**Background**
Fitters who repair buried and wall-mounted steel mains must part 4 and 6 inch pipe where no tool can make a full turn and no pipe end is free. Saws leave chips in the line, and power is often not at hand. They need a pipe cutter that one person works by hand, with a second person helping on stubborn pipe.

**Goals**
- Cut steel pipe of 114.3 mm outside with 6.0 mm wall, and 168.3 mm outside with 7.1 mm wall, without chips.
- Go on from the side of an unbroken line.
- Finish the cut with no more than 130° of swing.
- Set itself square on the pipe. The cut must meet itself within 0.5 mm.
- Press on the pipe with up to 8 kN, for no more than 30 N m of hand torque, and hold that setting while it is worked.
- Shut with a push. Release, unloaded, with less than 50 N from a gloved thumb.
- Let worn cutting parts be changed on site with a hammer and punch.

**Constraints**
- Each person pulls with up to 300 N. Whatever the helper holds must come off.
- Length while cutting, as one fitter uses it: 950 mm at most.
- Mass, complete: 12.5 kg at most.
- Use outdoors, in wet soil and grit.
- Volume: 3,000 a year. It is a middle-priced trade tool; cost matters, but it must outlast a cheap one.
- The maker is a hand-tool works with a foundry and a machine shop. It cannot cut internal taper threads and cannot swage tube.

---

**Closing a cut in 130° of swing**

Chips are ruled out, so sharp wheels must roll and wedge the metal aside. The number of wheels follows from the swing: the widest gap between two wheels is the angle the tool must rock.

I try three wheels first, two below and one above, each 46 mm across. To keep both side gaps under 130° on 6 inch pipe, the lower pair must stand at least 82 mm from the centre line (107.15 × sin 50°). On 4 inch pipe the wheel centres lie only 80 mm from the pipe's centre, so that pipe would drop between them. Three wheels cannot serve both sizes.

Four wheels can, as two pairs, with each wheel 56 mm from the centre line. On 6 inch pipe they touch 31.5° from the feed axis and leave a gap of 117°. On 4 inch pipe the gaps are nearly equal, at about 90°. A wider stance would narrow the 117° gap but wedge the wheels harder on small pipe. As it is, 8 kN of feed puts 8 / (2 × cos 49°) = 6.1 kN on each wheel as 4 inch pipe breaks through.

The blade stands 11 mm above its shoulder, against a wall of 7.1 mm.

**A frame that opens but does not gape**

An open C-frame would slip over the pipe without a hinge. Its back would carry 8,000 N at about 108 mm. In an arm section of 30 × 19 mm that is 300 MPa, and the jaws would spread. A closed frame puts both legs in tension, so I split it into an upper U and a lower yoke, hinged at the left and latched at the right.

The rails are 186 mm apart and pass 168.3 mm pipe with almost 9 mm a side. The hinge and catch lie 108 mm out, on the middle of each leg. I allow one leg 6.4 kN, because rocking loads the legs unequally. The arch beside the crown then sees up to about 6,400 × 83 / 2,530 = 210 MPa. Grey iron would be near breaking, so both yokes and the slide are ductile iron.

**Feeding 8 kN by hand**

A screw through the crown pushes a slide that carries the upper wheels. The screw is also the fitter's rocking lever, and this sets its diameter. On 6 inch pipe the T-handle stands 500 mm above the crown, so 300 N gives 150 N m. At the 21.8 mm thread root of a 1"-8 UNC screw that is 147 MPa. A 20 mm screw with a 17 mm root would see 310 MPa, reversing at every stroke.

The length limit sets how long the screw can be. Another 30 mm would give the fitter about 4% more leverage (30 on the 775 mm between T-handle and pipe centre), but would make the tool 974 mm long on 6 inch pipe, 24 mm too much.

The lead angle is 2.5°, so friction holds the setting. With a friction of 0.15, the thread takes about 20 N m at 8 kN and the tip about 6, 26 N m in all.

The tip turns on a hardened plug of O1 steel pressed into the slide. A collar at the tip hooks under two lugs, so turning back also draws the slide back. A clipped-on collar would be one more part to lose. The solid collar means that the screw enters the crown from inside, so its knurled grip must be slim enough to pass the nut. The T-handle goes on after that.

The slide travels 167 mm. The two pipe sizes use 86 mm of that, from first touch on the large one to breakthrough on the small one.

**Keeping four edges in one groove**

Grooved shoes on the slide run on 16 mm rails, and the forks of the lower yoke straddle the same 16 mm faces. Rails, forks and wheels each have 0.05 mm of play a side. Straight shifts add up to 0.2 mm between edges, and tipping brings this to about 0.3 mm. The rails' two faces, the hinge eye and the latch tongue are therefore milled in one set-up.

Two sprung guides straddle the slide. Their four fingers touch the pipe on both sides of the wheel plane before the wheels do, and square the tool. The tips slope so that the pipe spreads them as the slide advances.

**Shutting with a push**

A loose bolt at the free end would be simple, but it would be lost in a trench. Instead a cross pin in the free fork rides past two sprung hooks, which drop under it. The hooks' seat is an arc about the latch's pivot, so the cutting load does not turn them open. A thumb lever reaches 66 mm beyond the pivot, while the spring acts 16.5 mm from it. The lower yoke opens 114°; at 90° the mouth is already clear.

**Wheels that change with a punch**

Each wheel turns on a hardened pin with a flatted head in a slot, so the pin cannot turn and wear its cheeks. The 8.96 mm shank slips through 9 mm holes. Only a 4 mm band under the head, 9.03 mm across, grips. A punch from the far side taps it out, and there is no clip to clog.

**The helper's handle**

A tube with a bulb end screws into the lower yoke. The shop cannot cut an internal taper thread, so the thread is parallel G3/4, tightened against the socket's floor. Ordinary taper-threaded pipe will not fit. A plain mouth 16 mm long supports the tube ahead of the thread. The helper's 300 N at 532 mm gives 160 N m, or 121 MPa in the tube. The bulb is a turned plug, pressed in, because the shop cannot swage.

**How 3,000 a year are made**

- Yokes and slide are sand cast, with the parting in the wheel plane, 2° of draft and 1.5 to 2 mm of stock on the main machined faces. Forging dies would be costly at this volume, and welding would pull the rails out of line.
- Guides and latch are investment cast in steel. Their narrow rooms between cheeks then need only drilled bores.
- The T-handle is gravity die cast in A356 aluminium, with cored arms.
- The screw is turned from C45 bar, supported by the tailstock, and hardened at its tip.
- Wheels are turned from O1, hardened and ground, with a land of 0.1 mm left on the edge.
- Wheel pins are cold headed in 16MnCr5, case hardened and ground.
- The hinge bolt is turned from 42CrMo4 hexagon bar. The handle tube is S355, threaded under size to leave room for zinc.
- Both kinds of spring are coiled from spring wire.
- Slotted spring pins and the M8 stop nut are bought.

**Order of assembly**

The plug, guide springs, guides and wheels go on the slide. The screw's collar is hooked in, and both enter the upper yoke from its open end. The screw is run through the crown, and the T-handle is pressed on and pinned. The latch spring, latch and its pin follow. The lower yoke, with its wheels fitted, is hung on the hinge bolt, and the catch pin is driven. The second handle is packed loose.

**Check against the brief**

- Pipe sizes and wall: met by geometry, with 11 mm of blade for 7.1 mm. Cutting without chips is to be tested on pipe.
- On from the side: met; the yoke opens 114°.
- Swing: met, 117° at worst, on 6 inch pipe.
- Cut meets itself: about 0.3 mm from play, against 0.5 mm; to be tested with machining errors included.
- Squares itself: to be tested. On 4 inch pipe the fingers lead the wheels by only about 5° of guide swing, and casting scatter can use up most of that; if it does, the fingers must reach further in.
- Feed: met by calculation with a clean, greased thread, 26 N m for 8 kN, and self-locking. With grit in the thread it is to be tested, as a friction of 0.18 already takes it to 30 N m; the crown needs a wiper for the screw, which isn't in the model yet.
- Shutting and release: to be tested. I estimate 12 N at the lever.
- Wheel change: met with hammer and punch, but the pins' short grip may fade after several changes; spare pins with a thicker band must then be offered.
- 300 N a person: the screw's 147 MPa and the tube's 121 MPa are well below yield (305 MPa for normalised C45, 355 MPa for S355). The arch's 210 MPa isn't cleared until a grade of ductile iron is chosen. Fatigue of the screw, tube and arch is to be worked out, then tested; at full pull on the very end of the handle I estimate about 100,000 strokes for the screw. If its working life needs more, it must get a rolled thread or a thicker core. The helper's handle unscrews.
- Length: met while cutting, 876 mm on 4 inch pipe and 944 mm on 6 inch, against 950 mm. With the slide fully back, before the wheels touch, it is 980 mm.
- Mass: met, about 10.9 kg with the second handle, against 12.5 kg.
- Wet and grit: to be tested. There are no seals, and the bare rails and blackened parts need oil. Whether the slide's shoes need scrapers is to be settled before release.
- Cost: not costed; parts and labour must be priced before release.
- Outlasting a cheap tool: not shown; wear of wheels, thread and rails must be compared with one.

design.py (build123d, millimetres) builds the pieces and their assembly, and ends with product, the parts list, where each made piece names the folder of its shop programs. Its other words: bodies: what moves as one, the first standing still; joins: how the copies of a body hold; joints: a tree, each at 0 in the pose drawn; after: joints that move first; loose: taken away before the rest moves; stops: copies that meet at the end of a range; couples: gears, screws, belts and cables; springs: their two ends; order: each copy with the way it comes from, and how far; show: about six seconds of the product at work; stands: false if it is held, hung or bolted down; beside: lies by the product; yearly: how many are made in a year; spec: the ratings, loads, sizes and flows of such a product.

FILE: design.py
"""Hinged four-wheel cutter for 4 to 6 inch steel pipe. It lies flat, with the feed screw along +y."""
from functools import cache
from math import atan2, cos, degrees, hypot, radians, sin, tan

from build123d import *


DRAFT = 2  # sand castings part in the plane of the wheels; heights named _Z count from that plane
STOCK = 2  # on cast faces that are machined
SIDE_PLAY = 0.05
PIN_D, PIN_FREE_D = 10, 10.5  # ISO 8752 pins of guides, latch and catch: in their holes, and at their free ends
PIVOT_BORE = 11  # guides and latch turn on those ends, which spring open to 10.8 at most

# Feed screw: 1"-8 UNC-2A, lengths from the tip
SCREW_D, PITCH, THREAD_DEPTH, ROOT_FLAT = 25.4, 3.175, 1.78, 0.8
TURNS, TURNS_A_LENGTH, LEAD_IN = 126, 6, 1.5
COLLAR_D, COLLAR_L = 21, 7
NECK_D, THREAD_FROM = 14, 15
THREAD_TO = THREAD_FROM + TURNS * PITCH
GRIP_D, LAND_D = 21.5, 20.5  # slim enough to pass the nut with its knurl raised, as the collar is hooked into the slide first
GRIP_FROM, BANDS, BAND_PITCH, BAND_GAP = 428, 6, 12.7, 2  # the bands are knurled
TAPER_FROM, TAPER_TO, STEM_D, SCREW_L = 528, 548, 15.02, 601
STEM_HOLE, STEM_KNURL_L = 15, 23  # the stem is pressed in, and its straight knurl carries the torque; the cross pin secures it
CROSS_PIN_D, CROSS_PIN_L, CROSS_PIN_AT = 5, 26, 587

# T-handle: (distance from the middle, radius)
TEE_WAIST = [(0, 14.2), (18, 12.7), (42, 11.3), (62, 12.5), (76, 14.2)]
TEE_HALF, TEE_END_R, TEE_HOLE_D, TEE_HUB_D, TEE_HUB_L = 86, 9, 13, 26, 26
TEE_LIP_D, TEE_LIP_L = 19, 2
TEE_HOLE_L, TEE_HOLE_TAPER = 62, 2

# Upper yoke: origin midway between hinge and catch pin
LEG_X, LEG_Z, ARCH_Y, ARCH_R = 124, 9.5, 185, 94.5
RAIL_X, STEP_X, RAIL_Z = 93, 101, 8
RAIL_END = 214
RAIL_END_R, RUNOUT_R, RUNOUT_Y = 5.5, 9, 221  # the cutters run out round at the ends of the rails
SIDE_CUTTER_R, UNDER_X, UNDER_TO, UNDER_RAIL_TO = 50, 129, 40, 199  # a side cutter faces the underside in the same set-up as the top
CROWN_X, CROWN_Z, CROWN_FROM, CROWN_TO = 19.5, 18, 276, 329
PANEL_R, PANEL_W, PANEL_DEPTH, PANEL_FROM, PANEL_TO = 109.5, 19, 2.5, 5, 66
HINGE_X, HINGE_D, EYE_TO = 108, 11, 16
BULGE, BULGE_R, LUG_Z = (-118, 14), 14.5, 7.5  # the opened fork comes against the bulge
LATCH_Y, TONGUE_FROM = 48, 61.5
TONGUE_X, TONGUE_END, CATCH_SLOT, CATCH_MOUTH, LUG_X, LUG_Y = 119, -12, 10.6, 14, 131, 54
RAMP_L, RAMP_DROP = 7.5, 2.5  # the tongue ends in a wedge, which leads the fork on
CATCH_OVER = 1.2  # the yoke shuts so much further than it latches, and the hooks fall in freely

# Lower yoke
BOW_Y, BOW_Z, BOW_ROUND, FORK_R, FORK_Z = 29.5, 16, 13, 13.5, 17.5
BOW_R = hypot(HINGE_X, BOW_Y) + FORK_R
THROAT_Y, THROAT_R, LOW_WHEEL_Y = -17, 50, -38
PAD = [(70, -12), (90.5, -48), (128, 5), (128, 30), (70, 30)]
FORK_GAP, FORK_DEPTH, FORK_ANGLE = 2 * (RAIL_Z + SIDE_PLAY), 22, 236
POCKET = [(24, -86, 6), (65, -70, 90), (98, -32, 5), (58, -2, 3), (24, -2, 3)]  # cored room for the right-hand wheel
SOCKET_X, SOCKET_Z, SOCKET_END = 18.5, 18.5, -101

# Wheels, their pins and their seats
WHEEL_X, WHEEL_D, SHOULDER_D, HUB_D, HUB_Z, SHOULDER_Z, ROOT_R = 56, 46, 24, 20, 10, 4.5, 0.8
BLADE = [(SHOULDER_D / 2, 2.4), (WHEEL_D / 2 - 2, 1), (WHEEL_D / 2, 0.05)]  # radius, half thickness
AXLE_HOLE, AXLE_D, AXLE_L = 9, 8.96, 34  # the shank slips through wheel and cheeks
AXLE_SEAT_D, AXLE_SEAT_L = 9.03, 4  # only this band under the head grips, so a punch taps the pin out
DIMPLE_R, DIMPLE_DEPTH = 1.2, 0.5
AXLE_HEAD_D, AXLE_FLATS, AXLE_HEAD_H, AXLE_NECK_R, AXLE_SINK_D = 14, 11.4, 3.5, 0.6, 10.4
BOSS_R, BOSS_Z, KEY_W, KEY_Z, KEY_PAST = 10.5, 19, 12, 15.5, 6.5
POCKET_Z, CHEEK_Z, CHEEK_R, CHEEK_OFF, CHEEK_ANGLE = 8.5, HUB_Z + SIDE_PLAY, 31.5, 19.5, 50

# Slide: origin at the centre of its arcs
SLIDE_Y, SLIDE_IN_R, SLIDE_OUT_R, SLIDE_Z, SLIDE_FOOT = 49.5, 49, 94.5, 16, 8
TOP_WHEEL_Y, PIVOT, PIVOT_BOSS_R, PIVOT_BOSS_Z = 17.5, (51.5, 57), 10, 23.5
SHOE_X, SHOE_TOP, SHOE_Z, SHOE_PLAY = 99, 46, 14.5, 0.15
NECK_X, NECK_TOP, SLOT_W, SLOT_FLOOR, LUG_GAP, LUG_H = 19, 112.5, 22.5, 100, 15.6, 4.5
PLUG_SEAT_D, PLUG_D, PLUG_H, PLUG_PROUD = 15, 15.04, 5, 0.5
FRONT_WALL_R, BACK_WALL_R, ROOF_Z = 56, 86, 11.5
TIP_Y = SLIDE_Y + SLOT_FLOOR + PLUG_PROUD

# Guide: origin on its pin
GUIDE = [(-13, 2.5, 9), (19.5, -42.5, 19), (-12, -64, 4.5), (1.5, -75.5, 7), (47.5, -48.5, 50), (47.5, -1.5, 46), (24, 30.5, 4)]
GUIDE_Z, GUIDE_IN_Z, GUIDE_EDGE = 30, 24, 2.5
BRIDGE_LEAN, BRIDGE_T, BRIDGE_TAPER = 13, 6.5, 10  # thickest at the heel, which feeds the lower finger
BRIDGE_ANGLE = degrees(atan2(PIVOT[1], PIVOT[0])) - BRIDGE_LEAN
BRIDGE_AT = SLIDE_OUT_R - hypot(*PIVOT) * cos(radians(BRIDGE_LEAN)) + 0.02
WIRE, COIL_R, COIL_PITCH, COILS = 3, 8, 3.1, 4
FIXED_HEADING, FIXED_LEG, MOVING_HEADING, MOVING_LEG = 130, 26.5, 60, 29
COIL_OFF = 1.4  # its legs press the coil inward against the pin
COIL_ANGLE = 360 * COILS + MOVING_HEADING - FIXED_HEADING
COIL_H = COIL_PITCH * COIL_ANGLE / 360

# Latch: origin on its pin
LATCH = [(-10, 7.5, 8.5), (-1, -42, 3), (-9, -50, 2.5), (-1, -69, 16), (26, -69, 15), (32.5, 18, 60), (42, 65.5, 2.5), (36, 66.5, 2.5), (25, 10.5, 22)]
LATCH_Z, LATCH_IN_Z = 25, 18.25
LATCH_BACK = [(22.5, -40), (29.7, 36)]  # the inside of the back swings clear of the leg's cast spring lug
FLARE_FROM, FLARE_ANGLE = -61, 12  # the hooks open toward their noses and lead the fork in
RIB_Z, RIB_R, LEDGE_FROM, LEDGE_TO = 8.5, 7.5, -21, -12.5
SPRING_X, SPRING_D, SPRING_WIRE, SPRING_SEAT_D, SPRING_FROM, SPRING_TO = 124.5, 7.5, 1, 8, 32.5, 59

# Hinge bolt: its shoulder runs through both ears of the fork, and the M8 stop nut seats on it
BOLT_D, BOLT_L, BOLT_FLATS, BOLT_HEAD_H = HINGE_D - 0.04, 2 * FORK_Z + 0.2, 17, 6.5
BOLT_M, BOLT_PITCH, BOLT_END, BOLT_NECK_D, BOLT_NECK_L = 8, 1.25, 10.5, 6.4, 2

TUBE_D, TUBE_L, PIPE_THREAD_D, PIPE_PITCH, PIPE_THREAD_L, TUBE_CHAMFER = 26.9, 528, 26.44, 1.814, 18, 1.3
TUBE_WALL = 3.9
ZINC_ROOM = 0.06  # the thread is cut so much under size, and is plated into class A
SOCKET_DEPTH, SOCKET_HOLE, RELIEF_D, RELIEF_L = 31, 19, 26.8, 3  # the end of the tube is screwed tight against the socket's floor
SLEEVE_D, SLEEVE_L = 26.5, 16  # the socket's plain mouth holds the tube behind its thread, and takes a helper's 300 N off the thread
BULB_R, BULB_AT = 16.5, 35  # the bulb is a turned plug with a seam to the tube
BULB_HOLE, BULB_HOLE_L = 18, 58
SPIGOT_SEAT, SPIGOT_D, SPIGOT_L = 22.8, 22.84, 18  # the spigot is knurled, and the zinc tightens its fit
HANDLE_AT, HANDLE_SKEW, HANDLE_TILT = (-192.5, 11), 0.85, 0.3

# Travel
BACK, FORWARD = CROWN_FROM - SLIDE_Y - NECK_TOP, -53
GUIDE_SWING, LATCH_SWING, SHUT, OPENING = 29, 16.4, -0.4, 114.4
SIDES = (1, -1)


def polar(r, angle, at=(0, 0)):
    return at[0] + r * cos(radians(angle)), at[1] + r * sin(radians(angle))


def both_sides(x, y):
    return [(side * x, y) for side in SIDES]


def rounded(corners):
    """An outline from its (x, y, radius) corners."""
    with BuildSketch() as outline:
        with BuildLine():
            FilletPolyline(*[c[:2] for c in corners], radius=[c[2] for c in corners], close=True)
        make_face()
    return outline.sketch


def drafted(plan, height, edge):
    """A cast plate: it rises from the parting both ways with draft, and has rounded edges."""
    with BuildPart() as plate:
        extrude(plan, height, dir=(0, 0, 1), taper=DRAFT)
        fillet(plate.faces().filter_by(Plane.XY).sort_by(SortBy.AREA)[0].edges(), edge)
        mirror(about=Plane.XY)
    return plate.part


def cast_boss(r, height, edge=1.5):
    with BuildSketch() as plan:
        Circle(r)
    return drafted(plan.sketch, height, edge)


def cast_barrel(half_width, height, y0, y1):
    """A boss along y with a flat top, sloping shoulders and drafted ends."""
    with BuildPart() as barrel:
        with BuildSketch() as plan:
            with Locations((0, (y0 + y1) / 2)):
                Rectangle(2 * half_width, y1 - y0)
        extrude(amount=height, taper=DRAFT)
        chamfer(barrel.edges().filter_by(Axis.Y).group_by(Axis.Z)[-1], 4.5, 9, reference=barrel.faces().sort_by(Axis.Z)[-1])
        fillet(barrel.edges().filter_by(Axis.Y).filter_by_position(Axis.Z, 1, height), 3)
        mirror(about=Plane.XY)
    return barrel.part


@cache
def upper_casting():
    inner = RAIL_X - STOCK
    with BuildSketch() as plan:
        with Locations((0, ARCH_Y)):
            Circle(LEG_X)
            Circle(ARCH_R, mode=Mode.SUBTRACT)
            Rectangle(3 * LEG_X, 2 * LEG_X, align=(Align.CENTER, Align.MAX), mode=Mode.SUBTRACT)
        with Locations((-(LEG_X + inner) / 2, 0)):
            Circle((LEG_X - inner) / 2)
        Polygon((-LEG_X, 0), (-inner, 0), (-inner, ARCH_Y + 35), (-LEG_X, ARCH_Y), align=None)
        Polygon((inner, TONGUE_END), (TONGUE_X, TONGUE_END), (TONGUE_X, LUG_Y + 2), (LEG_X, LUG_Y + 2), (LEG_X, ARCH_Y), (inner, ARCH_Y + 35), align=None)
        fillet(plan.vertices().filter_by(lambda v: v.X > 0 and v.Y < 0), 5)
        with Locations((0, CROWN_TO - 15)):
            Rectangle(2 * CROWN_X - 5, 22)
        fillet(plan.vertices().filter_by(lambda v: abs(v.X) < CROWN_X and ARCH_Y + ARCH_R < v.Y < ARCH_Y + LEG_X), 14)
    with BuildSketch() as crown:
        with Locations((0, (CROWN_FROM + CROWN_TO) / 2)):
            RectangleRounded(2 * CROWN_X, CROWN_TO - CROWN_FROM, 4)
    with BuildSketch() as bulge:
        with Locations(BULGE):
            Circle(BULGE_R)
        Polygon(polar(BULGE_R, 155, BULGE), BULGE, (-HINGE_X, 50), (-HINGE_X - 7, 50), align=None)
    with BuildSketch() as lug:
        Polygon((HINGE_X + 4, LUG_Y), (LUG_X, LUG_Y), (LUG_X, LUG_Y + 6.5), (HINGE_X + 4, LUG_Y + 36), align=None)
        fillet(lug.vertices().group_by(Axis.X)[-1], 3)
    with BuildSketch() as panel:
        SlotArc(CenterArc((0, ARCH_Y), PANEL_R, PANEL_FROM, PANEL_TO - PANEL_FROM), PANEL_W)
    with BuildPart() as yoke:
        add(drafted(plan.sketch, LEG_Z, 3.5))
        add(drafted(crown.sketch, CROWN_Z, 3))
        fillet(yoke.edges(Select.NEW), 4)
        add(drafted(bulge.sketch, LUG_Z, 3))
        add(drafted(lug.sketch, LUG_Z, 2))
        with BuildSketch(Plane.YZ):
            with Locations(Location((TONGUE_END + RAMP_L, RAIL_Z), degrees(atan2(RAMP_DROP, RAMP_L)))):
                Rectangle(3 * RAMP_L, RAIL_Z, align=(Align.CENTER, Align.MIN))
            mirror(about=Plane.XZ)
        extrude(amount=LEG_X, mode=Mode.SUBTRACT)
        dish = extrude(panel.sketch.moved(Pos(Z=LEG_Z)), PANEL_DEPTH, dir=(0, 0, -1), taper=65, mode=Mode.PRIVATE)
        for turn in (0, 180):
            add([d.rotate(Axis.Y, turn) for d in (dish, dish.mirror(Plane.YZ))], mode=Mode.SUBTRACT)
    return yoke.part


def make_upper_yoke():
    with BuildSketch() as flats:
        with Locations((0, RAIL_END)):
            RectangleRounded(2 * STEP_X, 250, RAIL_END_R, align=(Align.CENTER, Align.MAX))
        Polygon((-140, -30), (140, -30), (140, TONGUE_FROM), (0, TONGUE_FROM), (0, EYE_TO), (-140, EYE_TO), align=None)
    with BuildSketch() as under:
        for half_width, end in ((STEP_X, UNDER_RAIL_TO), (UNDER_X, UNDER_TO)):
            with Locations((0, end + SIDE_CUTTER_R)):
                RectangleRounded(2 * half_width, 350, SIDE_CUTTER_R, align=(Align.CENTER, Align.MAX))
    with BuildPart() as yoke:
        add(upper_casting())
        for side, plan in zip(SIDES, (flats, under)):
            extrude(plan.sketch.moved(Pos(Z=side * RAIL_Z)), LEG_Z, dir=(0, 0, side), mode=Mode.SUBTRACT)
        with BuildSketch():
            with Locations((0, RUNOUT_Y)):
                RectangleRounded(2 * RAIL_X, 250, RUNOUT_R, align=(Align.CENTER, Align.MAX))
            with Locations((HINGE_X, TONGUE_END)):
                SlotCenterToCenter(2 * (CATCH_OVER - TONGUE_END), CATCH_SLOT, rotation=90)
                Polygon((-CATCH_MOUTH / 2, 0), (CATCH_MOUTH / 2, 0), (CATCH_SLOT / 2, 7), (-CATCH_SLOT / 2, 7), align=None)
            with Locations((-HINGE_X, 0)):
                Circle(HINGE_D / 2)
            with Locations((HINGE_X, LATCH_Y)):
                Circle(PIN_D / 2)
        extrude(amount=LEG_Z, both=True, mode=Mode.SUBTRACT)
        with Locations(Plane.XZ.offset(-CROWN_FROM)):
            Hole(SCREW_D / 2, CROWN_TO - CROWN_FROM)  # tapped 1"-8 UNC
        with Locations(Plane((SPRING_X, LUG_Y, 0), z_dir=(0, -1, 0))):
            Cylinder(SPRING_SEAT_D / 2, 2 * (SPRING_TO - LUG_Y), mode=Mode.SUBTRACT)  # latch spring seat
    return yoke.part


def cheek_centre(wheel_y, way):
    """Centre of the cutter that faces the cheeks of the right-hand pocket; way is the side of the pipe."""
    return polar(CHEEK_OFF, way * (180 - CHEEK_ANGLE), (WHEEL_X, wheel_y))


def seat_wheels(wheel_y, way):
    """Machines two wheel seats: cheeks, pin holes and the slots that key the pins' heads."""
    with BuildPart() as cuts:
        with Locations(*both_sides(*cheek_centre(wheel_y, way))):
            Cylinder(CHEEK_R, 2 * CHEEK_Z)
        with Locations(*both_sides(WHEEL_X, wheel_y)):
            Cylinder(AXLE_HOLE / 2, 3 * BOSS_Z)
            with Locations((0, 0, KEY_Z)):
                Cone(0, AXLE_SINK_D / 2, AXLE_SINK_D / 2, align=(Align.CENTER, Align.CENTER, Align.MAX))
        with BuildSketch(Plane.XY.offset(KEY_Z)):
            with Locations(*both_sides(WHEEL_X, wheel_y + way * KEY_PAST)):
                SlotCenterToCenter(4 * KEY_PAST, KEY_W, rotation=90)
        extrude(amount=BOSS_Z)
    return cuts.part


@cache
def lower_casting():
    bow_angle = degrees(atan2(-BOW_Y, HINGE_X))
    fork_out, fork_in = (polar(FORK_R, a, (HINGE_X, 0)) for a in (bow_angle, 150))
    with BuildSketch() as plan:
        with BuildLine():
            RadiusArc((0, BOW_Y - BOW_R), fork_out, -BOW_R)
            RadiusArc(fork_out, fork_in, -FORK_R)
            flank = TangentArc(fork_in, (WHEEL_X + 3, LOW_WHEEL_Y + 9.5), tangent=polar(1, 240))
            throat = CenterArc((0, THROAT_Y), THROAT_R, 270, 69)
            Line(flank @ 1, throat @ 1)
            mirror(about=Plane.YZ)
        make_face()
        fillet(plan.vertices().filter_by(lambda v: hypot(abs(v.X) - WHEEL_X, v.Y - LOW_WHEEL_Y) < BOSS_R), 4.5)
    with BuildSketch() as pad:
        add(plan.sketch)
        Polygon(*PAD, align=None, mode=Mode.INTERSECT)
        fillet(pad.vertices().filter_by(lambda v: v.Y < -6), 5)
    with BuildPart() as back:
        with BuildSketch(Plane.YZ) as corner:
            Polygon((0, 0), (BOW_R + 0.2, 0), (BOW_R + 0.2 - (BOW_Z + 0.2) * tan(radians(DRAFT + 2)), BOW_Z + 0.2), (0, BOW_Z + 0.2), align=None)
            fillet(corner.vertices().group_by(Axis.Y)[-1].sort_by(Axis.X)[-1], BOW_ROUND)
            mirror(about=Plane.XZ)
        revolve(axis=Axis.Z)
    with BuildPart() as yoke:
        add(drafted(plan.sketch, BOW_Z, 2.5))
        add(back.part.moved(Pos(Y=BOW_Y)), mode=Mode.INTERSECT)
        fork = drafted(pad.sketch, FORK_Z + STOCK, 3.5)
        add([fork, fork.mirror(Plane.YZ)])
        add(cast_barrel(SOCKET_X, SOCKET_Z, SOCKET_END, THROAT_Y - THROAT_R + 2))
        with Locations(*both_sides(WHEEL_X, LOW_WHEEL_Y)):
            add(cast_boss(BOSS_R, BOSS_Z))
    return yoke.part


def lower_cores():
    core = drafted(rounded(POCKET), POCKET_Z, 2.5)
    return [core, core.mirror(Plane.YZ)]


def make_lower_yoke():
    with BuildSketch() as pads:
        Polygon(*PAD, align=None)
        offset(amount=2)
        mirror(about=Plane.YZ)
    with BuildPart() as yoke:
        add(lower_casting())
        add([*lower_cores(), seat_wheels(LOW_WHEEL_Y, 1)], mode=Mode.SUBTRACT)
        for side in SIDES:
            extrude(pads.sketch.moved(Pos(Z=side * FORK_Z)), 2 * STOCK, dir=(0, 0, side), mode=Mode.SUBTRACT)
        with BuildSketch():
            with Locations(Location(polar(FORK_DEPTH, FORK_ANGLE, (HINGE_X, 0)), FORK_ANGLE)):
                Rectangle(50, 70, align=(Align.MAX, Align.CENTER))
            mirror(about=Plane.YZ)
        extrude(amount=FORK_GAP / 2, both=True, mode=Mode.SUBTRACT)
        with Locations((-HINGE_X, 0)):
            Hole(HINGE_D / 2)
        with Locations((HINGE_X, 0)):
            Hole(PIN_D / 2)
        with Locations(Plane.XZ.offset(-SOCKET_END)):
            Hole(SOCKET_HOLE / 2, 40)
            for d, start, end in ((SLEEVE_D, 0, SLEEVE_L), (PIPE_THREAD_D, SLEEVE_L, SOCKET_DEPTH), (RELIEF_D, SOCKET_DEPTH - RELIEF_L, SOCKET_DEPTH)):
                with Locations((0, 0, -(start + end) / 2)):
                    Cylinder(d / 2, end - start, mode=Mode.SUBTRACT)
    return yoke.part


@cache
def slide_casting():
    with BuildSketch() as plan:
        Circle(SLIDE_OUT_R)
        Circle(SLIDE_IN_R, mode=Mode.SUBTRACT)
        with Locations((0, SLIDE_FOOT)):
            Rectangle(2 * SLIDE_OUT_R, 2 * SLIDE_OUT_R, align=(Align.CENTER, Align.MAX), mode=Mode.SUBTRACT)
        fillet(plan.vertices().filter_by(lambda v: abs(v.X) < SLIDE_IN_R), 11)
        fillet(plan.vertices().filter_by(lambda v: abs(v.X) > SLIDE_OUT_R - 2), 6)
        with Locations((0, SLIDE_OUT_R)):
            Rectangle(2 * NECK_X - 5, 26)
        fillet(plan.vertices().filter_by(lambda v: abs(v.X) < NECK_X and SLIDE_OUT_R - 3 < v.Y < SLIDE_OUT_R), 12)
    with BuildSketch() as shoe:
        Polygon((70, SLIDE_FOOT + 1), (RAIL_X, SLIDE_FOOT + 1), (SHOE_X + STOCK, SLIDE_FOOT + 6), (SHOE_X + STOCK, SHOE_TOP), (70, SHOE_TOP), align=None)
        fillet(shoe.vertices(), 3)
    with BuildPart() as slide:
        add(drafted(plan.sketch, SLIDE_Z, 4))
        foot = drafted(shoe.sketch, SHOE_Z, 2)
        add([foot, foot.mirror(Plane.YZ)])
        fillet(slide.edges(Select.NEW).filter_by_position(Axis.Y, SHOE_TOP - 1, SHOE_TOP), 2)
        add(cast_barrel(NECK_X, SLIDE_Z, SLIDE_OUT_R - 14, NECK_TOP))
        with Locations(*both_sides(WHEEL_X, TOP_WHEEL_Y)):
            add(cast_boss(BOSS_R, BOSS_Z))
        with Locations(*both_sides(*PIVOT)):
            add(cast_boss(PIVOT_BOSS_R, PIVOT_BOSS_Z + STOCK))
        fillet(slide.edges(Select.NEW).filter_by(GeomType.CIRCLE), 2)
    return slide.part


@cache
def slide_core():
    """The room for wheels and guide springs: it runs through the arch, and opens at the throat, the feet and the back."""
    with BuildSketch() as plan:
        with BuildLine():
            wall = CenterArc((0, 0), BACK_WALL_R, -10, 49)
            roof = CenterArc((0, 0), BACK_WALL_R, 90, -33)
            throat = CenterArc((0, 0), FRONT_WALL_R, 90, -32)
            Polyline(wall @ 1, polar(SLIDE_OUT_R + 16, 39), polar(SLIDE_OUT_R + 16, 57), roof @ 1)
            Polyline(throat @ 1, polar(SLIDE_IN_R - 18, 58), (17, -15), wall @ 0)
            mirror(about=Plane.YZ)
        make_face()
        fillet(plan.vertices().filter_by(lambda v: abs(v.X) > 1), 3)
    with BuildSketch() as middle:
        SlotArc(CenterArc((0, 0), (FRONT_WALL_R + BACK_WALL_R) / 2, 70, 40), BACK_WALL_R - FRONT_WALL_R - 5)
    return drafted(plan.sketch, POCKET_Z, 2) + drafted(middle.sketch, ROOF_Z, 2)

def make_slide():
    with BuildPart() as slide:
        add(slide_casting())
        add([slide_core(), seat_wheels(TOP_WHEEL_Y, -1)], mode=Mode.SUBTRACT)
        for side in SIDES:
            with Locations((side * (SHOE_X + 10), SHOE_TOP / 2)):
                Box(20, 2 * SHOE_TOP, 3 * SHOE_Z, mode=Mode.SUBTRACT)
            with Locations((side * (RAIL_X - SHOE_PLAY + 10), SHOE_TOP / 2)):
                Box(20, 2 * SHOE_TOP, 2 * (RAIL_Z + SIDE_PLAY), mode=Mode.SUBTRACT)
            with Locations(*[(x, y, side * (PIVOT_BOSS_Z + STOCK)) for x, y in both_sides(*PIVOT)]):
                Cylinder(PIVOT_BOSS_R + 1, 2 * STOCK, mode=Mode.SUBTRACT)
        with Locations(*both_sides(*PIVOT)):
            Hole(PIN_D / 2)
        with BuildSketch(), Locations((0, SLOT_FLOOR)):  # a T-slot, whose lugs are milled and not closed over the collar
            Rectangle(SLOT_W, NECK_TOP - LUG_H - SLOT_FLOOR, align=(Align.CENTER, Align.MIN))
            Rectangle(LUG_GAP, 20, align=(Align.CENTER, Align.MIN))
        extrude(amount=2 * SLIDE_Z, both=True, mode=Mode.SUBTRACT)
        with Locations(Plane.XZ.offset(-SLOT_FLOOR)):
            Cylinder(PLUG_SEAT_D / 2, 2 * (PLUG_H - PLUG_PROUD), mode=Mode.SUBTRACT)
    return slide.part


@cache
def guide_gap():
    """The room between the fingers: it leaves the bridge, and a notch there for the spring's leg."""
    face = polar(BRIDGE_AT, BRIDGE_ANGLE)
    heel, toe = polar(19.5, BRIDGE_ANGLE - 90, face), polar(40, BRIDGE_ANGLE + 90, face)
    back = polar(40, 52, heel)
    with BuildPart() as gap:
        with BuildSketch() as plan:
            Polygon(heel, toe, (-30, toe[1]), (-30, -95), (70, -95), (70, back[1]), back, align=None)
            fillet(plan.vertices().sort_by_distance(heel)[0], 1.5)
        extrude(amount=GUIDE_IN_Z, both=True)
        fillet(gap.edges().filter_by(Plane.XY).filter_by(lambda e: 0 < e.center().X < 45 and -10 < e.center().Y < 40), 1.5)
        with BuildSketch() as notch:
            with Locations(Location(polar(COIL_R + WIRE / 2, MOVING_HEADING - 90, (-COIL_OFF, 0)), MOVING_HEADING)):
                Rectangle(55, 24, align=(Align.MIN, Align.MIN))
        extrude(amount=POCKET_Z + 1, both=True)
    return gap.part


@cache
def guide_back():
    """The hollow behind the bridge"""
    with BuildPart() as back:
        with Locations(Location(polar(BRIDGE_AT + BRIDGE_T, BRIDGE_ANGLE), BRIDGE_ANGLE + BRIDGE_TAPER)):
            Box(70, 140, 2 * GUIDE_IN_Z, align=(Align.MIN, Align.CENTER, Align.CENTER))
        fillet(back.edges().group_by(SortBy.LENGTH)[-1], 1.5)
    return back.part


@cache
def guide_block():
    with BuildPart() as block:
        extrude(rounded(GUIDE), GUIDE_Z, both=True)
        fillet(block.edges().filter_by(Plane.XY), GUIDE_EDGE)
    return block.part


def make_guide():
    with BuildPart() as guide:
        add(guide_block())
        add([guide_gap(), guide_back()], mode=Mode.SUBTRACT)
        Hole(PIVOT_BORE / 2)
    return guide.part


def make_guide_spring():
    """Torsion spring"""
    coil = Helix(COIL_PITCH, COIL_H, COIL_R, center=(0, 0, -COIL_H / 2)).rotate(Axis.Z, FIXED_HEADING - 90)
    with BuildPart() as spring:
        with BuildSketch(Plane(coil @ 0, z_dir=coil % 0)):
            Circle(WIRE / 2)
        sweep(path=coil, is_frenet=True)
        fixed, moving = spring.faces().filter_by(GeomType.PLANE).sort_by(Axis.Z)
        extrude(fixed, FIXED_LEG, dir=polar(-1, FIXED_HEADING))
        extrude(moving, MOVING_LEG, dir=polar(1, MOVING_HEADING))
    return spring.part


@cache
def latch_channel():
    """The room between the cheeks: it leaves the back, two ribs beside the tongue and the spring's ledge."""
    nose = TONGUE_X - HINGE_X + 0.03
    with BuildPart() as ribs:
        with BuildSketch(), Locations((20, 0)):
            SlotCenterToCenter(40, 2 * RIB_R)
        extrude(amount=LATCH_Z, both=True)
        Box(100, 3 * RIB_R, 2 * RIB_Z, mode=Mode.SUBTRACT)
        with Locations((nose, LEDGE_FROM)):
            Box(30, LEDGE_TO - LEDGE_FROM, 2 * RIB_Z, align=(Align.MIN, Align.MIN, Align.CENTER))
    with BuildPart() as channel:
        with BuildSketch():
            Polygon((-25, -90), (60, -90), (60, -40), *LATCH_BACK, (-25, 36), align=None)
        extrude(amount=LATCH_IN_Z, both=True)
        fillet(channel.edges().filter_by(Plane.XY).filter_by_position(Axis.X, 24, 27), 1.5)
        add(ribs.part, mode=Mode.SUBTRACT)
        fillet(channel.edges(Select.NEW), 0.7)
        with BuildSketch(Plane.YZ.offset(-25)):
            y, z = polar(25, 180 - FLARE_ANGLE, (FLARE_FROM, LATCH_IN_Z))
            Polygon((FLARE_FROM, LATCH_IN_Z), (y, z), (y, -z), (FLARE_FROM, -LATCH_IN_Z), align=None)
        extrude(amount=85, dir=(1, 0, 0))
    return channel.part


@cache
def latch_block():
    seat = LATCH_Y + PIN_D / 2 + 0.03  # the hook's seat is an arc about the pivot, so the load doesn't open it
    with BuildPart() as block:
        extrude(rounded(LATCH), LATCH_Z, both=True)
        fillet(block.edges().filter_by(Plane.XY), 2)
        with BuildSketch(Plane.YZ):
            with BuildLine():
                shoulder = JernArc((12, LATCH_Z + 0.5), (1, 0), 25, -45)
                waist = JernArc(shoulder @ 1, shoulder % 1, 30, 45)
                tip = JernArc((57.5, (waist @ 1).Y), (1, 0), (waist @ 1).Y, -90)
                Line(waist @ 1, tip @ 0)
                Polyline((-80, 0), (-80, LATCH_Z + 0.5), shoulder @ 0)
                mirror(about=Plane.XZ)
            make_face()
        extrude(amount=60, both=True, mode=Mode.INTERSECT)
        with BuildSketch():
            with BuildLine():
                lip = CenterArc((0, 0), seat, 255, 15)
                wall = JernArc(lip @ 1, (1, 0), PIN_D / 2 + 1, 155)
                Polyline(wall @ 1, (-12, -36), lip @ 0)
            make_face()
        extrude(amount=LATCH_Z, both=True, mode=Mode.SUBTRACT)
    return block.part


def make_latch():
    with BuildPart() as latch:
        add(latch_block())
        add(latch_channel(), mode=Mode.SUBTRACT)
        Hole(PIVOT_BORE / 2)
        with Locations(Plane((SPRING_X - HINGE_X, LEDGE_TO, 0), z_dir=(0, 1, 0))):
            Cylinder(SPRING_SEAT_D / 2, 2 * (LATCH_Y + LEDGE_TO - SPRING_FROM), mode=Mode.SUBTRACT)
    return latch.part


def make_latch_spring():
    """Compression spring"""
    with BuildPart() as spring:
        with BuildSketch():
            Circle(SPRING_D / 2)
            Circle(SPRING_D / 2 - SPRING_WIRE, mode=Mode.SUBTRACT)
        extrude(amount=SPRING_TO - SPRING_FROM)
    return spring.part


def turned(outline):
    """A round piece from its (radius, z) outline."""
    with BuildPart() as piece:
        with BuildSketch(Plane.XZ):
            Polygon(*outline, align=None)
        revolve(axis=Axis.Z)
    return piece.part


def make_cutter_wheel():
    side = [(AXLE_HOLE / 2, HUB_Z), (HUB_D / 2 - 0.5, HUB_Z), (HUB_D / 2, HUB_Z - 0.5), (HUB_D / 2, SHOULDER_Z), (SHOULDER_D / 2, SHOULDER_Z), *BLADE]
    with BuildPart() as wheel:
        with BuildSketch(Plane.XZ) as section:
            Polygon(*side, *[(r, -z) for r, z in reversed(side)], align=None)
            fillet(section.vertices().filter_by(lambda v: (v.X, abs(v.Y)) in ((HUB_D / 2, SHOULDER_Z), BLADE[0])), ROOT_R)
        revolve(axis=Axis.Z)
    return wheel.part


def make_wheel_pin():
    with BuildPart() as pin:
        with BuildSketch():
            Circle(AXLE_HEAD_D / 2)
        extrude(amount=AXLE_HEAD_H)
        fillet(pin.edges().group_by(Axis.Z)[-1], 0.5)
        Box(AXLE_FLATS, 20, 20, mode=Mode.INTERSECT)
        Cylinder(AXLE_SEAT_D / 2, AXLE_SEAT_L, align=(Align.CENTER, Align.CENTER, Align.MAX))
        Cylinder(AXLE_D / 2, AXLE_L, align=(Align.CENTER, Align.CENTER, Align.MAX))
        fillet(pin.edges().filter_by_position(Axis.Z, 0, 0).filter_by(GeomType.CIRCLE).sort_by(SortBy.RADIUS)[0], AXLE_NECK_R)
        chamfer(pin.edges().group_by(Axis.Z)[0], 0.8)
        with Locations((0, 0, AXLE_HEAD_H)):
            Cone(0, DIMPLE_R, DIMPLE_DEPTH, align=(Align.CENTER, Align.CENTER, Align.MAX), mode=Mode.SUBTRACT)
    return pin.part


def make_wear_plug():
    """Hardened disc under the screw's tip"""
    with BuildPart() as plug:
        Cylinder(PLUG_D / 2, PLUG_H, align=(Align.CENTER, Align.CENTER, Align.MAX))
        chamfer(plug.edges().filter_by(GeomType.CIRCLE), 0.5)
    return plug.part


SCREW_TIP = [(COLLAR_D / 2 - 2.5, 0), (COLLAR_D / 2, 1), (COLLAR_D / 2, COLLAR_L), (NECK_D / 2, COLLAR_L), (NECK_D / 2, THREAD_FROM)]
LANDS = [(THREAD_TO, GRIP_FROM), *[(GRIP_FROM + band * BAND_PITCH - BAND_GAP, GRIP_FROM + band * BAND_PITCH) for band in range(1, BANDS + 1)]]
SCREW_TOP = [p for z0, z1 in LANDS for p in ((GRIP_D / 2, z0), (LAND_D / 2, z0), (LAND_D / 2, z1), (GRIP_D / 2, z1))][1:]
SCREW_TOP += [(GRIP_D / 2, TAPER_FROM), (STEM_D / 2, TAPER_TO), (STEM_D / 2, SCREW_L - 1), (STEM_D / 2 - 1, SCREW_L)]


def make_feed_screw():
    root = SCREW_D / 2 - THREAD_DEPTH
    mouth = ROOT_FLAT / 2 + (THREAD_DEPTH + 0.15) * tan(radians(30))
    with BuildPart() as groove:
        with BuildSketch(Plane.XZ):
            Polygon((root, -ROOT_FLAT / 2), (SCREW_D / 2 + 0.15, -mouth), (SCREW_D / 2 + 0.15, mouth), (root, ROOT_FLAT / 2), align=None)
        sweep(path=Helix(PITCH, PITCH, SCREW_D / 2), is_frenet=True)
    with BuildPart() as length:
        Cylinder(SCREW_D / 2, TURNS_A_LENGTH * PITCH, align=(Align.CENTER, Align.CENTER, Align.MIN))
        with Locations(*[(0, 0, turn * PITCH) for turn in range(-1, TURNS_A_LENGTH + 1)]):
            add(groove.part, mode=Mode.SUBTRACT)
    with BuildPart() as top:
        add(turned([(0, THREAD_TO), *SCREW_TOP, (0, SCREW_L)]))
        with Locations(Plane.XZ.shift_origin((0, 0, CROSS_PIN_AT))):
            Hole(CROSS_PIN_D / 2)
    lengths = [length.solid().translate((0, 0, THREAD_FROM + turn * PITCH), transform=True) for turn in range(0, TURNS, TURNS_A_LENGTH)]
    chamfered = turned([(0, THREAD_FROM - 1), (SCREW_D / 2 - LEAD_IN - 1, THREAD_FROM - 1), (SCREW_D / 2 + 1, THREAD_FROM + LEAD_IN + 1),
                        (SCREW_D / 2 + 1, THREAD_TO - LEAD_IN - 1), (SCREW_D / 2 - LEAD_IN - 1, THREAD_TO + 1), (0, THREAD_TO + 1)])
    for end in (0, -1):
        lengths[end] = (lengths[end] & chamfered).solid()
    return top.solid().fuse(*lengths, turned([(0, 0), *SCREW_TIP, (0, THREAD_FROM)]).solid(), glue=True)


@cache
def tee_casting():
    """Along x, with its hub toward -y"""
    with BuildPart() as tee:
        with BuildSketch():
            with BuildLine():
                waist = Spline(*[(-x, r) for x, r in TEE_WAIST[:0:-1]], *TEE_WAIST, tangents=[(1, 0), (1, 0)])
                for side, end in ((-1, waist @ 0), (1, waist @ 1)):
                    TangentArc(end, (side * TEE_HALF, TEE_END_R), tangent=(side, 0))
                Polyline((-TEE_HALF, TEE_END_R), (-TEE_HALF, 0), (TEE_HALF, 0), (TEE_HALF, TEE_END_R))
            make_face()
        revolve(axis=Axis.X)
        with BuildSketch(Plane.XZ):
            Circle(TEE_HUB_D / 2)
        extrude(amount=TEE_HUB_L - TEE_LIP_L)
        fillet(tee.edges(Select.NEW), 1.5)
        fillet(tee.edges().sort_by(Axis.Y)[0], 1.5)
        with BuildSketch(Plane.XZ.offset(TEE_HUB_L - TEE_LIP_L)):
            Circle(TEE_LIP_D / 2)
        extrude(amount=TEE_LIP_L, taper=3 * DRAFT)
    return tee.part


def tee_hollow():
    """The cored hole in the right-hand arm"""
    with BuildPart() as hollow:
        with BuildSketch(Plane.YZ.offset(TEE_HALF)):
            Circle(TEE_HOLE_D / 2)
        extrude(amount=-TEE_HOLE_L, taper=TEE_HOLE_TAPER)
        fillet(hollow.edges().sort_by(Axis.X)[0], 3)
    return hollow.part


def make_t_handle():
    with BuildPart() as tee:
        add(tee_casting())
        add([tee_hollow(), tee_hollow().mirror(Plane.YZ)], mode=Mode.SUBTRACT)
        with BuildSketch(Plane.XZ):
            Circle(STEM_HOLE / 2)
        extrude(amount=TEE_HUB_L, mode=Mode.SUBTRACT)
        with Locations((0, CROSS_PIN_AT - SCREW_L)):
            Hole(CROSS_PIN_D / 2)
    return tee.part


BOLT_CROWN = [(BOLT_FLATS / 2 - 0.5, -BOLT_HEAD_H), (BOLT_FLATS / 2 + 1.5, 1.2 - BOLT_HEAD_H)]
BOLT_SHANK = [(BOLT_D / 2, 0), (BOLT_D / 2, BOLT_L), (BOLT_NECK_D / 2, BOLT_L), (BOLT_NECK_D / 2, BOLT_L + BOLT_NECK_L), (BOLT_M / 2, BOLT_L + BOLT_NECK_L),
              (BOLT_M / 2, BOLT_L + BOLT_END - 1), (BOLT_M / 2 - 1, BOLT_L + BOLT_END)]


def make_hinge_bolt():
    with BuildPart() as bolt:
        with BuildSketch():
            RegularPolygon(BOLT_FLATS / 2, 6, major_radius=False)
        extrude(amount=-BOLT_HEAD_H)
        add(turned([(0, 0), (0, -BOLT_HEAD_H), *BOLT_CROWN, (BOLT_CROWN[-1][0], 0)]), mode=Mode.INTERSECT)
        add(turned([(0, 0), *BOLT_SHANK, (0, BOLT_L + BOLT_END)]))
    return bolt.part


def make_stop_nut():
    """ISO 7040 M8"""
    with BuildPart() as nut:
        with BuildSketch():
            RegularPolygon(6.5, 6, major_radius=False)
        extrude(amount=6.8)
        add(turned([(0, 0), (6.5, 0), (7.6, 0.8), (7.6, 6), (6.5, 6.8), (0, 6.8)]), mode=Mode.INTERSECT)
        add(turned([(0, 6.8), (6.1, 6.8), (6.1, 8.3), (5.2, 9.2), (0, 9.2)]))
        Hole(BOLT_M / 2)
    return nut.part


def make_spring_pin(d, length, held=None):
    """ISO 8752 as it sits, centred on its origin; the slot faces +y. If only its middle is held, its ends spring open."""
    end_r = (PIN_FREE_D if held else d) / 2
    side = [(end_r, length / 2 - 0.22 * d), (end_r - 0.1 * d, length / 2), (0, length / 2)]
    if held:
        side = [(d / 2, held / 2), (end_r, held / 2 + 0.3 * d), *side]
    with BuildPart() as pin:
        add(turned([*[(r, -z) for r, z in reversed(side)], *side]))
        Hole(0.3 * d)
        Box(0.12 * d, d, length, align=(Align.CENTER, Align.MIN, Align.CENTER), mode=Mode.SUBTRACT)
    return pin.part


TUBE_END = [(PIPE_THREAD_D / 2 - TUBE_CHAMFER, 0), (PIPE_THREAD_D / 2, -TUBE_CHAMFER), (PIPE_THREAD_D / 2, -SOCKET_DEPTH - 1), (TUBE_D / 2, -SOCKET_DEPTH - 4)]


def make_handle_tube():
    bore = TUBE_D / 2 - TUBE_WALL
    return turned([(SPIGOT_SEAT / 2, 0), (TUBE_D / 2, 0), *[(r, TUBE_L + z) for r, z in reversed(TUBE_END)],
                   (bore, TUBE_L), (bore, SPIGOT_L + 2), (SPIGOT_SEAT / 2, SPIGOT_L + 2)])


def bulb_flare():
    """Radius and angle of the hollow arc that runs from the tube into the ball."""
    rise = BULB_R - TUBE_D / 2
    r = (BULB_AT**2 - rise**2) / (2 * rise) - TUBE_D / 2
    return r, degrees(atan2(BULB_AT, r + TUBE_D / 2))


def make_handle_bulb():
    r, angle = bulb_flare()
    with BuildPart() as bulb:
        with BuildSketch(Plane.XZ):
            with BuildLine():
                flare = JernArc((TUBE_D / 2, 0), (0, -1), r, angle)
                TangentArc(flare @ 1, (0, -BULB_AT - BULB_R), tangent=flare % 1)
                Polyline((0, -BULB_AT - BULB_R), (0, SPIGOT_L), (SPIGOT_D / 2 - 0.7, SPIGOT_L), (SPIGOT_D / 2, SPIGOT_L - 2), (SPIGOT_D / 2, 0), flare @ 0)
            make_face()
        revolve(axis=Axis.Z)
        with Locations((0, 0, SPIGOT_L)):
            Hole(BULB_HOLE / 2, BULB_HOLE_L)
    return bulb.part


def spot(x, y, z=0):
    """A place in the product; z counts from the plane of the wheels."""
    return [x, y, GUIDE_Z + z]


WHEELS = both_sides(WHEEL_X, SLIDE_Y + TOP_WHEEL_Y) + both_sides(WHEEL_X, LOW_WHEEL_Y)
GUIDES = both_sides(PIVOT[0], SLIDE_Y + PIVOT[1])
ALONG_Y = (-90, 0, 0)

if __name__ == "__main__":
    wheel, wheel_pin, guide, guide_spring = make_cutter_wheel(), make_wheel_pin(), make_guide(), make_guide_spring()
    guide_pin = make_spring_pin(PIN_D, 2 * GUIDE_Z, held=2 * PIVOT_BOSS_Z)
    guide_places = [Location(spot(*at), (0, turn, 0)) for at, turn in zip(GUIDES, (0, 180))]
    handle_place = Location((*HANDLE_AT, BULB_R - BULB_AT * sin(radians(HANDLE_TILT))), (-90 - HANDLE_TILT, -HANDLE_SKEW, 0))
    assembly = Compound(children=[
        Location(spot(0, 0)) * make_upper_yoke(),  # Upper yoke-1
        Location(spot(0, 0)) * make_lower_yoke(),  # Lower yoke-1
        Location(spot(0, SLIDE_Y)) * make_slide(),  # Slide-1
        Location(spot(0, TIP_Y), ALONG_Y) * make_wear_plug(),  # Wear plug-1
        Location(spot(0, TIP_Y), ALONG_Y) * make_feed_screw(),  # Feed screw-1
        Location(spot(0, TIP_Y + SCREW_L)) * make_t_handle(),  # T-handle-1
        Location(spot(0, TIP_Y + CROSS_PIN_AT)) * make_spring_pin(CROSS_PIN_D, CROSS_PIN_L),  # Handle pin-1
        *[Location(spot(*at)) * wheel for at in WHEELS],  # Cutter wheel
        *[Location(spot(*at, KEY_Z)) * wheel_pin for at in WHEELS],  # Wheel pin
        *[place * guide for place in guide_places],  # Guide
        *[place * Pos(X=-COIL_OFF) * guide_spring for place in guide_places],  # Guide spring
        *[place * guide_pin for place in guide_places],  # Guide pin
        Location(spot(HINGE_X, LATCH_Y)) * make_latch(),  # Latch-1
        Location(spot(HINGE_X, LATCH_Y)) * make_spring_pin(PIN_D, 2 * LATCH_Z, held=2 * RAIL_Z),  # Latch pin-1
        Location(spot(SPRING_X, SPRING_FROM), ALONG_Y) * make_latch_spring(),  # Latch spring-1
        Location(spot(HINGE_X, 0)) * make_spring_pin(PIN_D, 2 * LATCH_Z),  # Catch pin-1
        Location(spot(-HINGE_X, 0, -BOLT_L / 2)) * make_hinge_bolt(),  # Hinge bolt-1
        Location(spot(-HINGE_X, 0, BOLT_L / 2)) * make_stop_nut(),  # Stop nut-1
        handle_place * make_handle_tube(),  # Handle tube-1
        handle_place * make_handle_bulb(),  # Handle bulb-1
    ])

RED, UP, THRUST = "#dc2026 paint", [0, 0, 1], 8000


def made(folder, material, finish, **more):
    return {"folder": folder, "material": material, "finish": finish, **more}


def spring_pin(d, length, grams):
    return {"bought": f"slotted spring pin ISO 8752 {d} x {length}, heavy duty", "material": "spring steel", "finish": "blackened steel", "grams": grams}


def fit_wheels(*numbers):
    return [step for n in numbers for step in (
        {"put": [f"Cutter wheel-{n}"], "from": [*polar(1, [230, 310, 130, 50][n - 1]), 0], "travel": 45},
        {"put": [f"Wheel pin-{n}"], "from": UP, "travel": 45})]


def leg_tip(side, heading, length, z):
    x, y = polar(length, heading, polar(COIL_R, heading - 90, GUIDES[0]))
    return spot(side * (x - COIL_OFF), y, side * z)


product = {
    "name": "Hinged four-wheel pipe cutter, 4 to 6 inch",
    "yearly": 3000,

    "pieces": {
        "Upper yoke": made("upper_yoke", "ductile iron", RED, threads=[{"male": False, "d": SCREW_D, "pitch": PITCH, "from": [0, CROWN_FROM, 0], "to": [0, CROWN_TO, 0]}]),
        "Lower yoke": made("lower_yoke", "ductile iron", RED),
        "Slide": made("slide", "ductile iron", "#b4b9bd paint"),
        "Wear plug": made("wear_plug", "tool steel O1", "blackened steel"),
        "Feed screw": made("feed_screw", "steel C45", "blackened steel", threads=[{"male": True, "d": SCREW_D, "pitch": PITCH, "from": [0, 0, THREAD_FROM], "to": [0, 0, THREAD_TO]}]),
        "T-handle": made("t_handle", "aluminium A356", "#8d949b paint"),
        "Handle pin": spring_pin(CROSS_PIN_D, CROSS_PIN_L, 2.4),
        "Cutter wheel": made("cutter_wheel", "tool steel O1", "blackened steel"),
        "Wheel pin": made("wheel_pin", "case-hardening steel 16MnCr5", "steel"),
        "Guide": made("guide", "cast steel", RED),
        "Guide spring": made("guide_spring", "spring steel", "blackened steel"),
        "Guide pin": spring_pin(PIN_D, 2 * GUIDE_Z, 22),
        "Latch": made("latch", "cast steel", RED),
        "Latch pin": spring_pin(PIN_D, 2 * LATCH_Z, 18),
        "Latch spring": made("latch_spring", "spring steel", "blackened steel"),
        "Catch pin": spring_pin(PIN_D, 2 * LATCH_Z, 18),
        "Hinge bolt": made("hinge_bolt", "alloy steel 42CrMo4", "blackened steel"),  # from quenched and tempered bar
        "Stop nut": {"bought": "ISO7040 M8", "finish": "zinc steel"},
        "Handle tube": made("handle_tube", "structural steel S355", "zinc steel"),
        "Handle bulb": made("handle_bulb", "free-cutting steel 11SMnPb30", "zinc steel"),
    },
    "bodies": {
        "frame": ["Upper yoke-1", "Latch pin-1"],
        "slide": ["Slide-1", "Wear plug-1", "Wheel pin-1", "Wheel pin-2", "Guide pin-1", "Guide pin-2"],
        "screw": ["Feed screw-1", "T-handle-1", "Handle pin-1"],
        "lower yoke": ["Lower yoke-1", "Wheel pin-3", "Wheel pin-4", "Catch pin-1"],
        "hinge bolt": ["Hinge bolt-1", "Stop nut-1"],
        "latch": ["Latch-1"],
        "second handle": ["Handle tube-1", "Handle bulb-1"],
        **{f"guide {n}": [f"Guide-{n}"] for n in (1, 2)},
        **{f"wheel {n}": [f"Cutter wheel-{n}"] for n in (1, 2, 3, 4)},
    },
    "joins": [
        ["Wear plug-1", "Slide-1", "press"], ["Handle bulb-1", "Handle tube-1", "press"], ["T-handle-1", "Feed screw-1", "press"],
        *[[f"Wheel pin-{n}", "Slide-1" if n < 3 else "Lower yoke-1", "press"] for n in (1, 2, 3, 4)],
        # the slotted pins are 0.4 to 0.8 over size, and grip their holes by their spring
        ["Handle pin-1", "T-handle-1", "press"], ["Handle pin-1", "Feed screw-1", "press"],
        ["Latch pin-1", "Upper yoke-1", "press"], ["Catch pin-1", "Lower yoke-1", "press"],
        *[[f"Guide pin-{n}", "Slide-1", "press"] for n in (1, 2)],
    ],
    "joints": [
        {"name": "slide", "type": "slide", "on": "frame", "moves": "slide", "at": spot(0, TIP_Y), "axis": [0, 1, 0], "range": [FORWARD, BACK]},
        {"name": "feed", "type": "hinge", "on": "slide", "moves": "screw", "at": spot(0, TIP_Y), "axis": [0, 1, 0], "range": [FORWARD * 360 / PITCH, BACK * 360 / PITCH]},
        {"name": "latch", "type": "hinge", "on": "frame", "moves": "latch", "at": spot(HINGE_X, LATCH_Y), "axis": UP, "range": [0, LATCH_SWING]},
        # only opening needs the thumb: in shutting, the catch pin pushes the hooks aside itself
        {"name": "open", "type": "hinge", "on": "frame", "moves": "lower yoke", "at": spot(-HINGE_X, 0), "axis": [0, 0, -1], "range": [SHUT, OPENING], "after": {"latch": LATCH_SWING}},
        {"name": "bolt", "type": "hinge", "on": "frame", "moves": "hinge bolt", "at": spot(-HINGE_X, 0), "axis": UP},
        *[{"name": f"guide {n}", "type": "hinge", "on": "slide", "moves": f"guide {n}", "at": spot(*at), "axis": [0, 0, side], "range": [0, GUIDE_SWING]}
          for n, at, side in zip((1, 2), GUIDES, SIDES)],
        *[{"name": f"wheel {n}", "type": "hinge", "on": "slide" if n < 3 else "lower yoke", "moves": f"wheel {n}", "at": spot(*at), "axis": UP} for n, at in enumerate(WHEELS, 1)],
        {"name": "take handle", "type": "slide", "on": "frame", "moves": "second handle", "at": [*HANDLE_AT, BULB_R], "axis": [-1, 0, 0], "range": [0, 150], "loose": True},
    ],
    "couples": [{"follows": "slide", "drive": "feed", "ratio": PITCH / 360, "between": ["Upper yoke-1", "Feed screw-1"]}],
    "stops": [
        {"joint": "slide", "at": BACK, "between": ["Slide-1", "Upper yoke-1"]},
        {"joint": "slide", "at": FORWARD, "between": ["Slide-1", "Lower yoke-1"]},
        *[{"joint": "latch", "at": at, "between": ["Latch-1", "Upper yoke-1"]} for at in (0, LATCH_SWING)],
        {"joint": "open", "at": SHUT, "between": ["Catch pin-1", "Upper yoke-1"]},
        {"joint": "open", "at": OPENING, "between": ["Lower yoke-1", "Upper yoke-1"]},
        *[{"joint": f"guide {n}", "at": at, "between": [f"Guide-{n}", "Slide-1"]} for n in (1, 2) for at in (0, GUIDE_SWING)],
    ],
    "springs": [
        {"copy": "Latch spring-1", "from": ["latch", spot(SPRING_X, SPRING_FROM)], "to": ["frame", spot(SPRING_X, SPRING_TO)]},
        *[{"copy": f"Guide spring-{n}", "from": ["slide", leg_tip(side, FIXED_HEADING, -FIXED_LEG, -COIL_H / 2)], "to": [f"guide {n}", leg_tip(side, MOVING_HEADING, MOVING_LEG, COIL_H / 2)]}
          for n, side in zip((1, 2), SIDES)],
    ],
    "order": [
        {"put": ["Upper yoke-1"]},
        {"group": "slide", "steps": [
            {"put": ["Slide-1"]},
            {"put": ["Wear plug-1"], "from": [0, 1, 0], "travel": 25},
            *[step for n, side in zip((1, 2), SIDES) for step in (
                {"put": [f"Guide spring-{n}"], "from": [-0.4 * side, -1, 0], "travel": 90},
                {"put": [f"Guide-{n}"], "from": [side, 1, 0], "travel": 130},
                {"put": [f"Guide pin-{n}"], "from": UP, "travel": 65})],
            *fit_wheels(1, 2),
            {"put": ["Feed screw-1"], "from": UP, "travel": 50}]},
        # the screw is turned through the crown, and the slide follows it onto the rails without turning
        {"put": ["@slide"], "from": [0, -1, 0], "travel": 800},
        {"put": ["T-handle-1"], "from": [0, 1, 0], "travel": 35},
        {"put": ["Handle pin-1"], "from": UP, "travel": 30},
        {"put": ["Latch spring-1"], "from": [0, -1, 0], "travel": 80},
        {"put": ["Latch-1"], "from": [1, 0, 0], "travel": 45},
        {"put": ["Latch pin-1"], "from": UP, "travel": 55},
        {"group": "lower yoke", "steps": [{"put": ["Lower yoke-1"]}, *fit_wheels(3, 4)]},
        {"put": ["@lower yoke"], "from": [0, -1, 0], "travel": 50},
        {"put": ["Hinge bolt-1"], "from": [0, 0, -1], "travel": 50},
        {"put": ["Stop nut-1"], "from": UP, "travel": 15},
        {"put": ["Catch pin-1"], "from": UP, "travel": 55},
        {"put": ["Handle tube-1"], "from": UP, "travel": 50},
        {"put": ["Handle bulb-1"], "from": [sin(radians(HANDLE_SKEW)), -1, sin(radians(HANDLE_TILT))], "travel": 25},
    ],
    "show": [
        {"move": {"feed": 80 * 360 / PITCH}, "seconds": 1.5},
        {"move": {"latch": LATCH_SWING}, "seconds": 0.4},
        {"move": {"open": 70}, "seconds": 0.9},
        {"move": {"open": 0}, "seconds": 0.9},
        {"move": {"latch": 0}, "seconds": 0.3},
        {"move": {"feed": 0, "guide 1": 12, "guide 2": 12, **{f"wheel {n}": 720 for n in (1, 2, 3, 4)}}, "seconds": 2},
    ],
    "spec": {
        "grams": 10900,  # with the second handle
        "mates": [["Lower yoke-1", "G3/4"], ["Handle tube-1", "G3/4"]],
        "work": [{"drive": "feed", "by": "arm", "out": "slide", "travel": 90, "newtons": THRUST}],  # both hands on the T-handle
        "loads": [{"joint": "feed", "newton_metres": 30},
                  {"on": "T-handle-1", "newtons": 300, "way": [1, 0, 0], "at": spot(0, TIP_Y + SCREW_L)},
                  {"on": "Lower yoke-1", "newtons": THRUST, "way": [0, -1, 0], "at": spot(0, THROAT_Y - THROAT_R)}],
    },
    "stands": False,  # in use it hangs on the pipe
    "beside": ["Handle tube-1", "Handle bulb-1"],
}
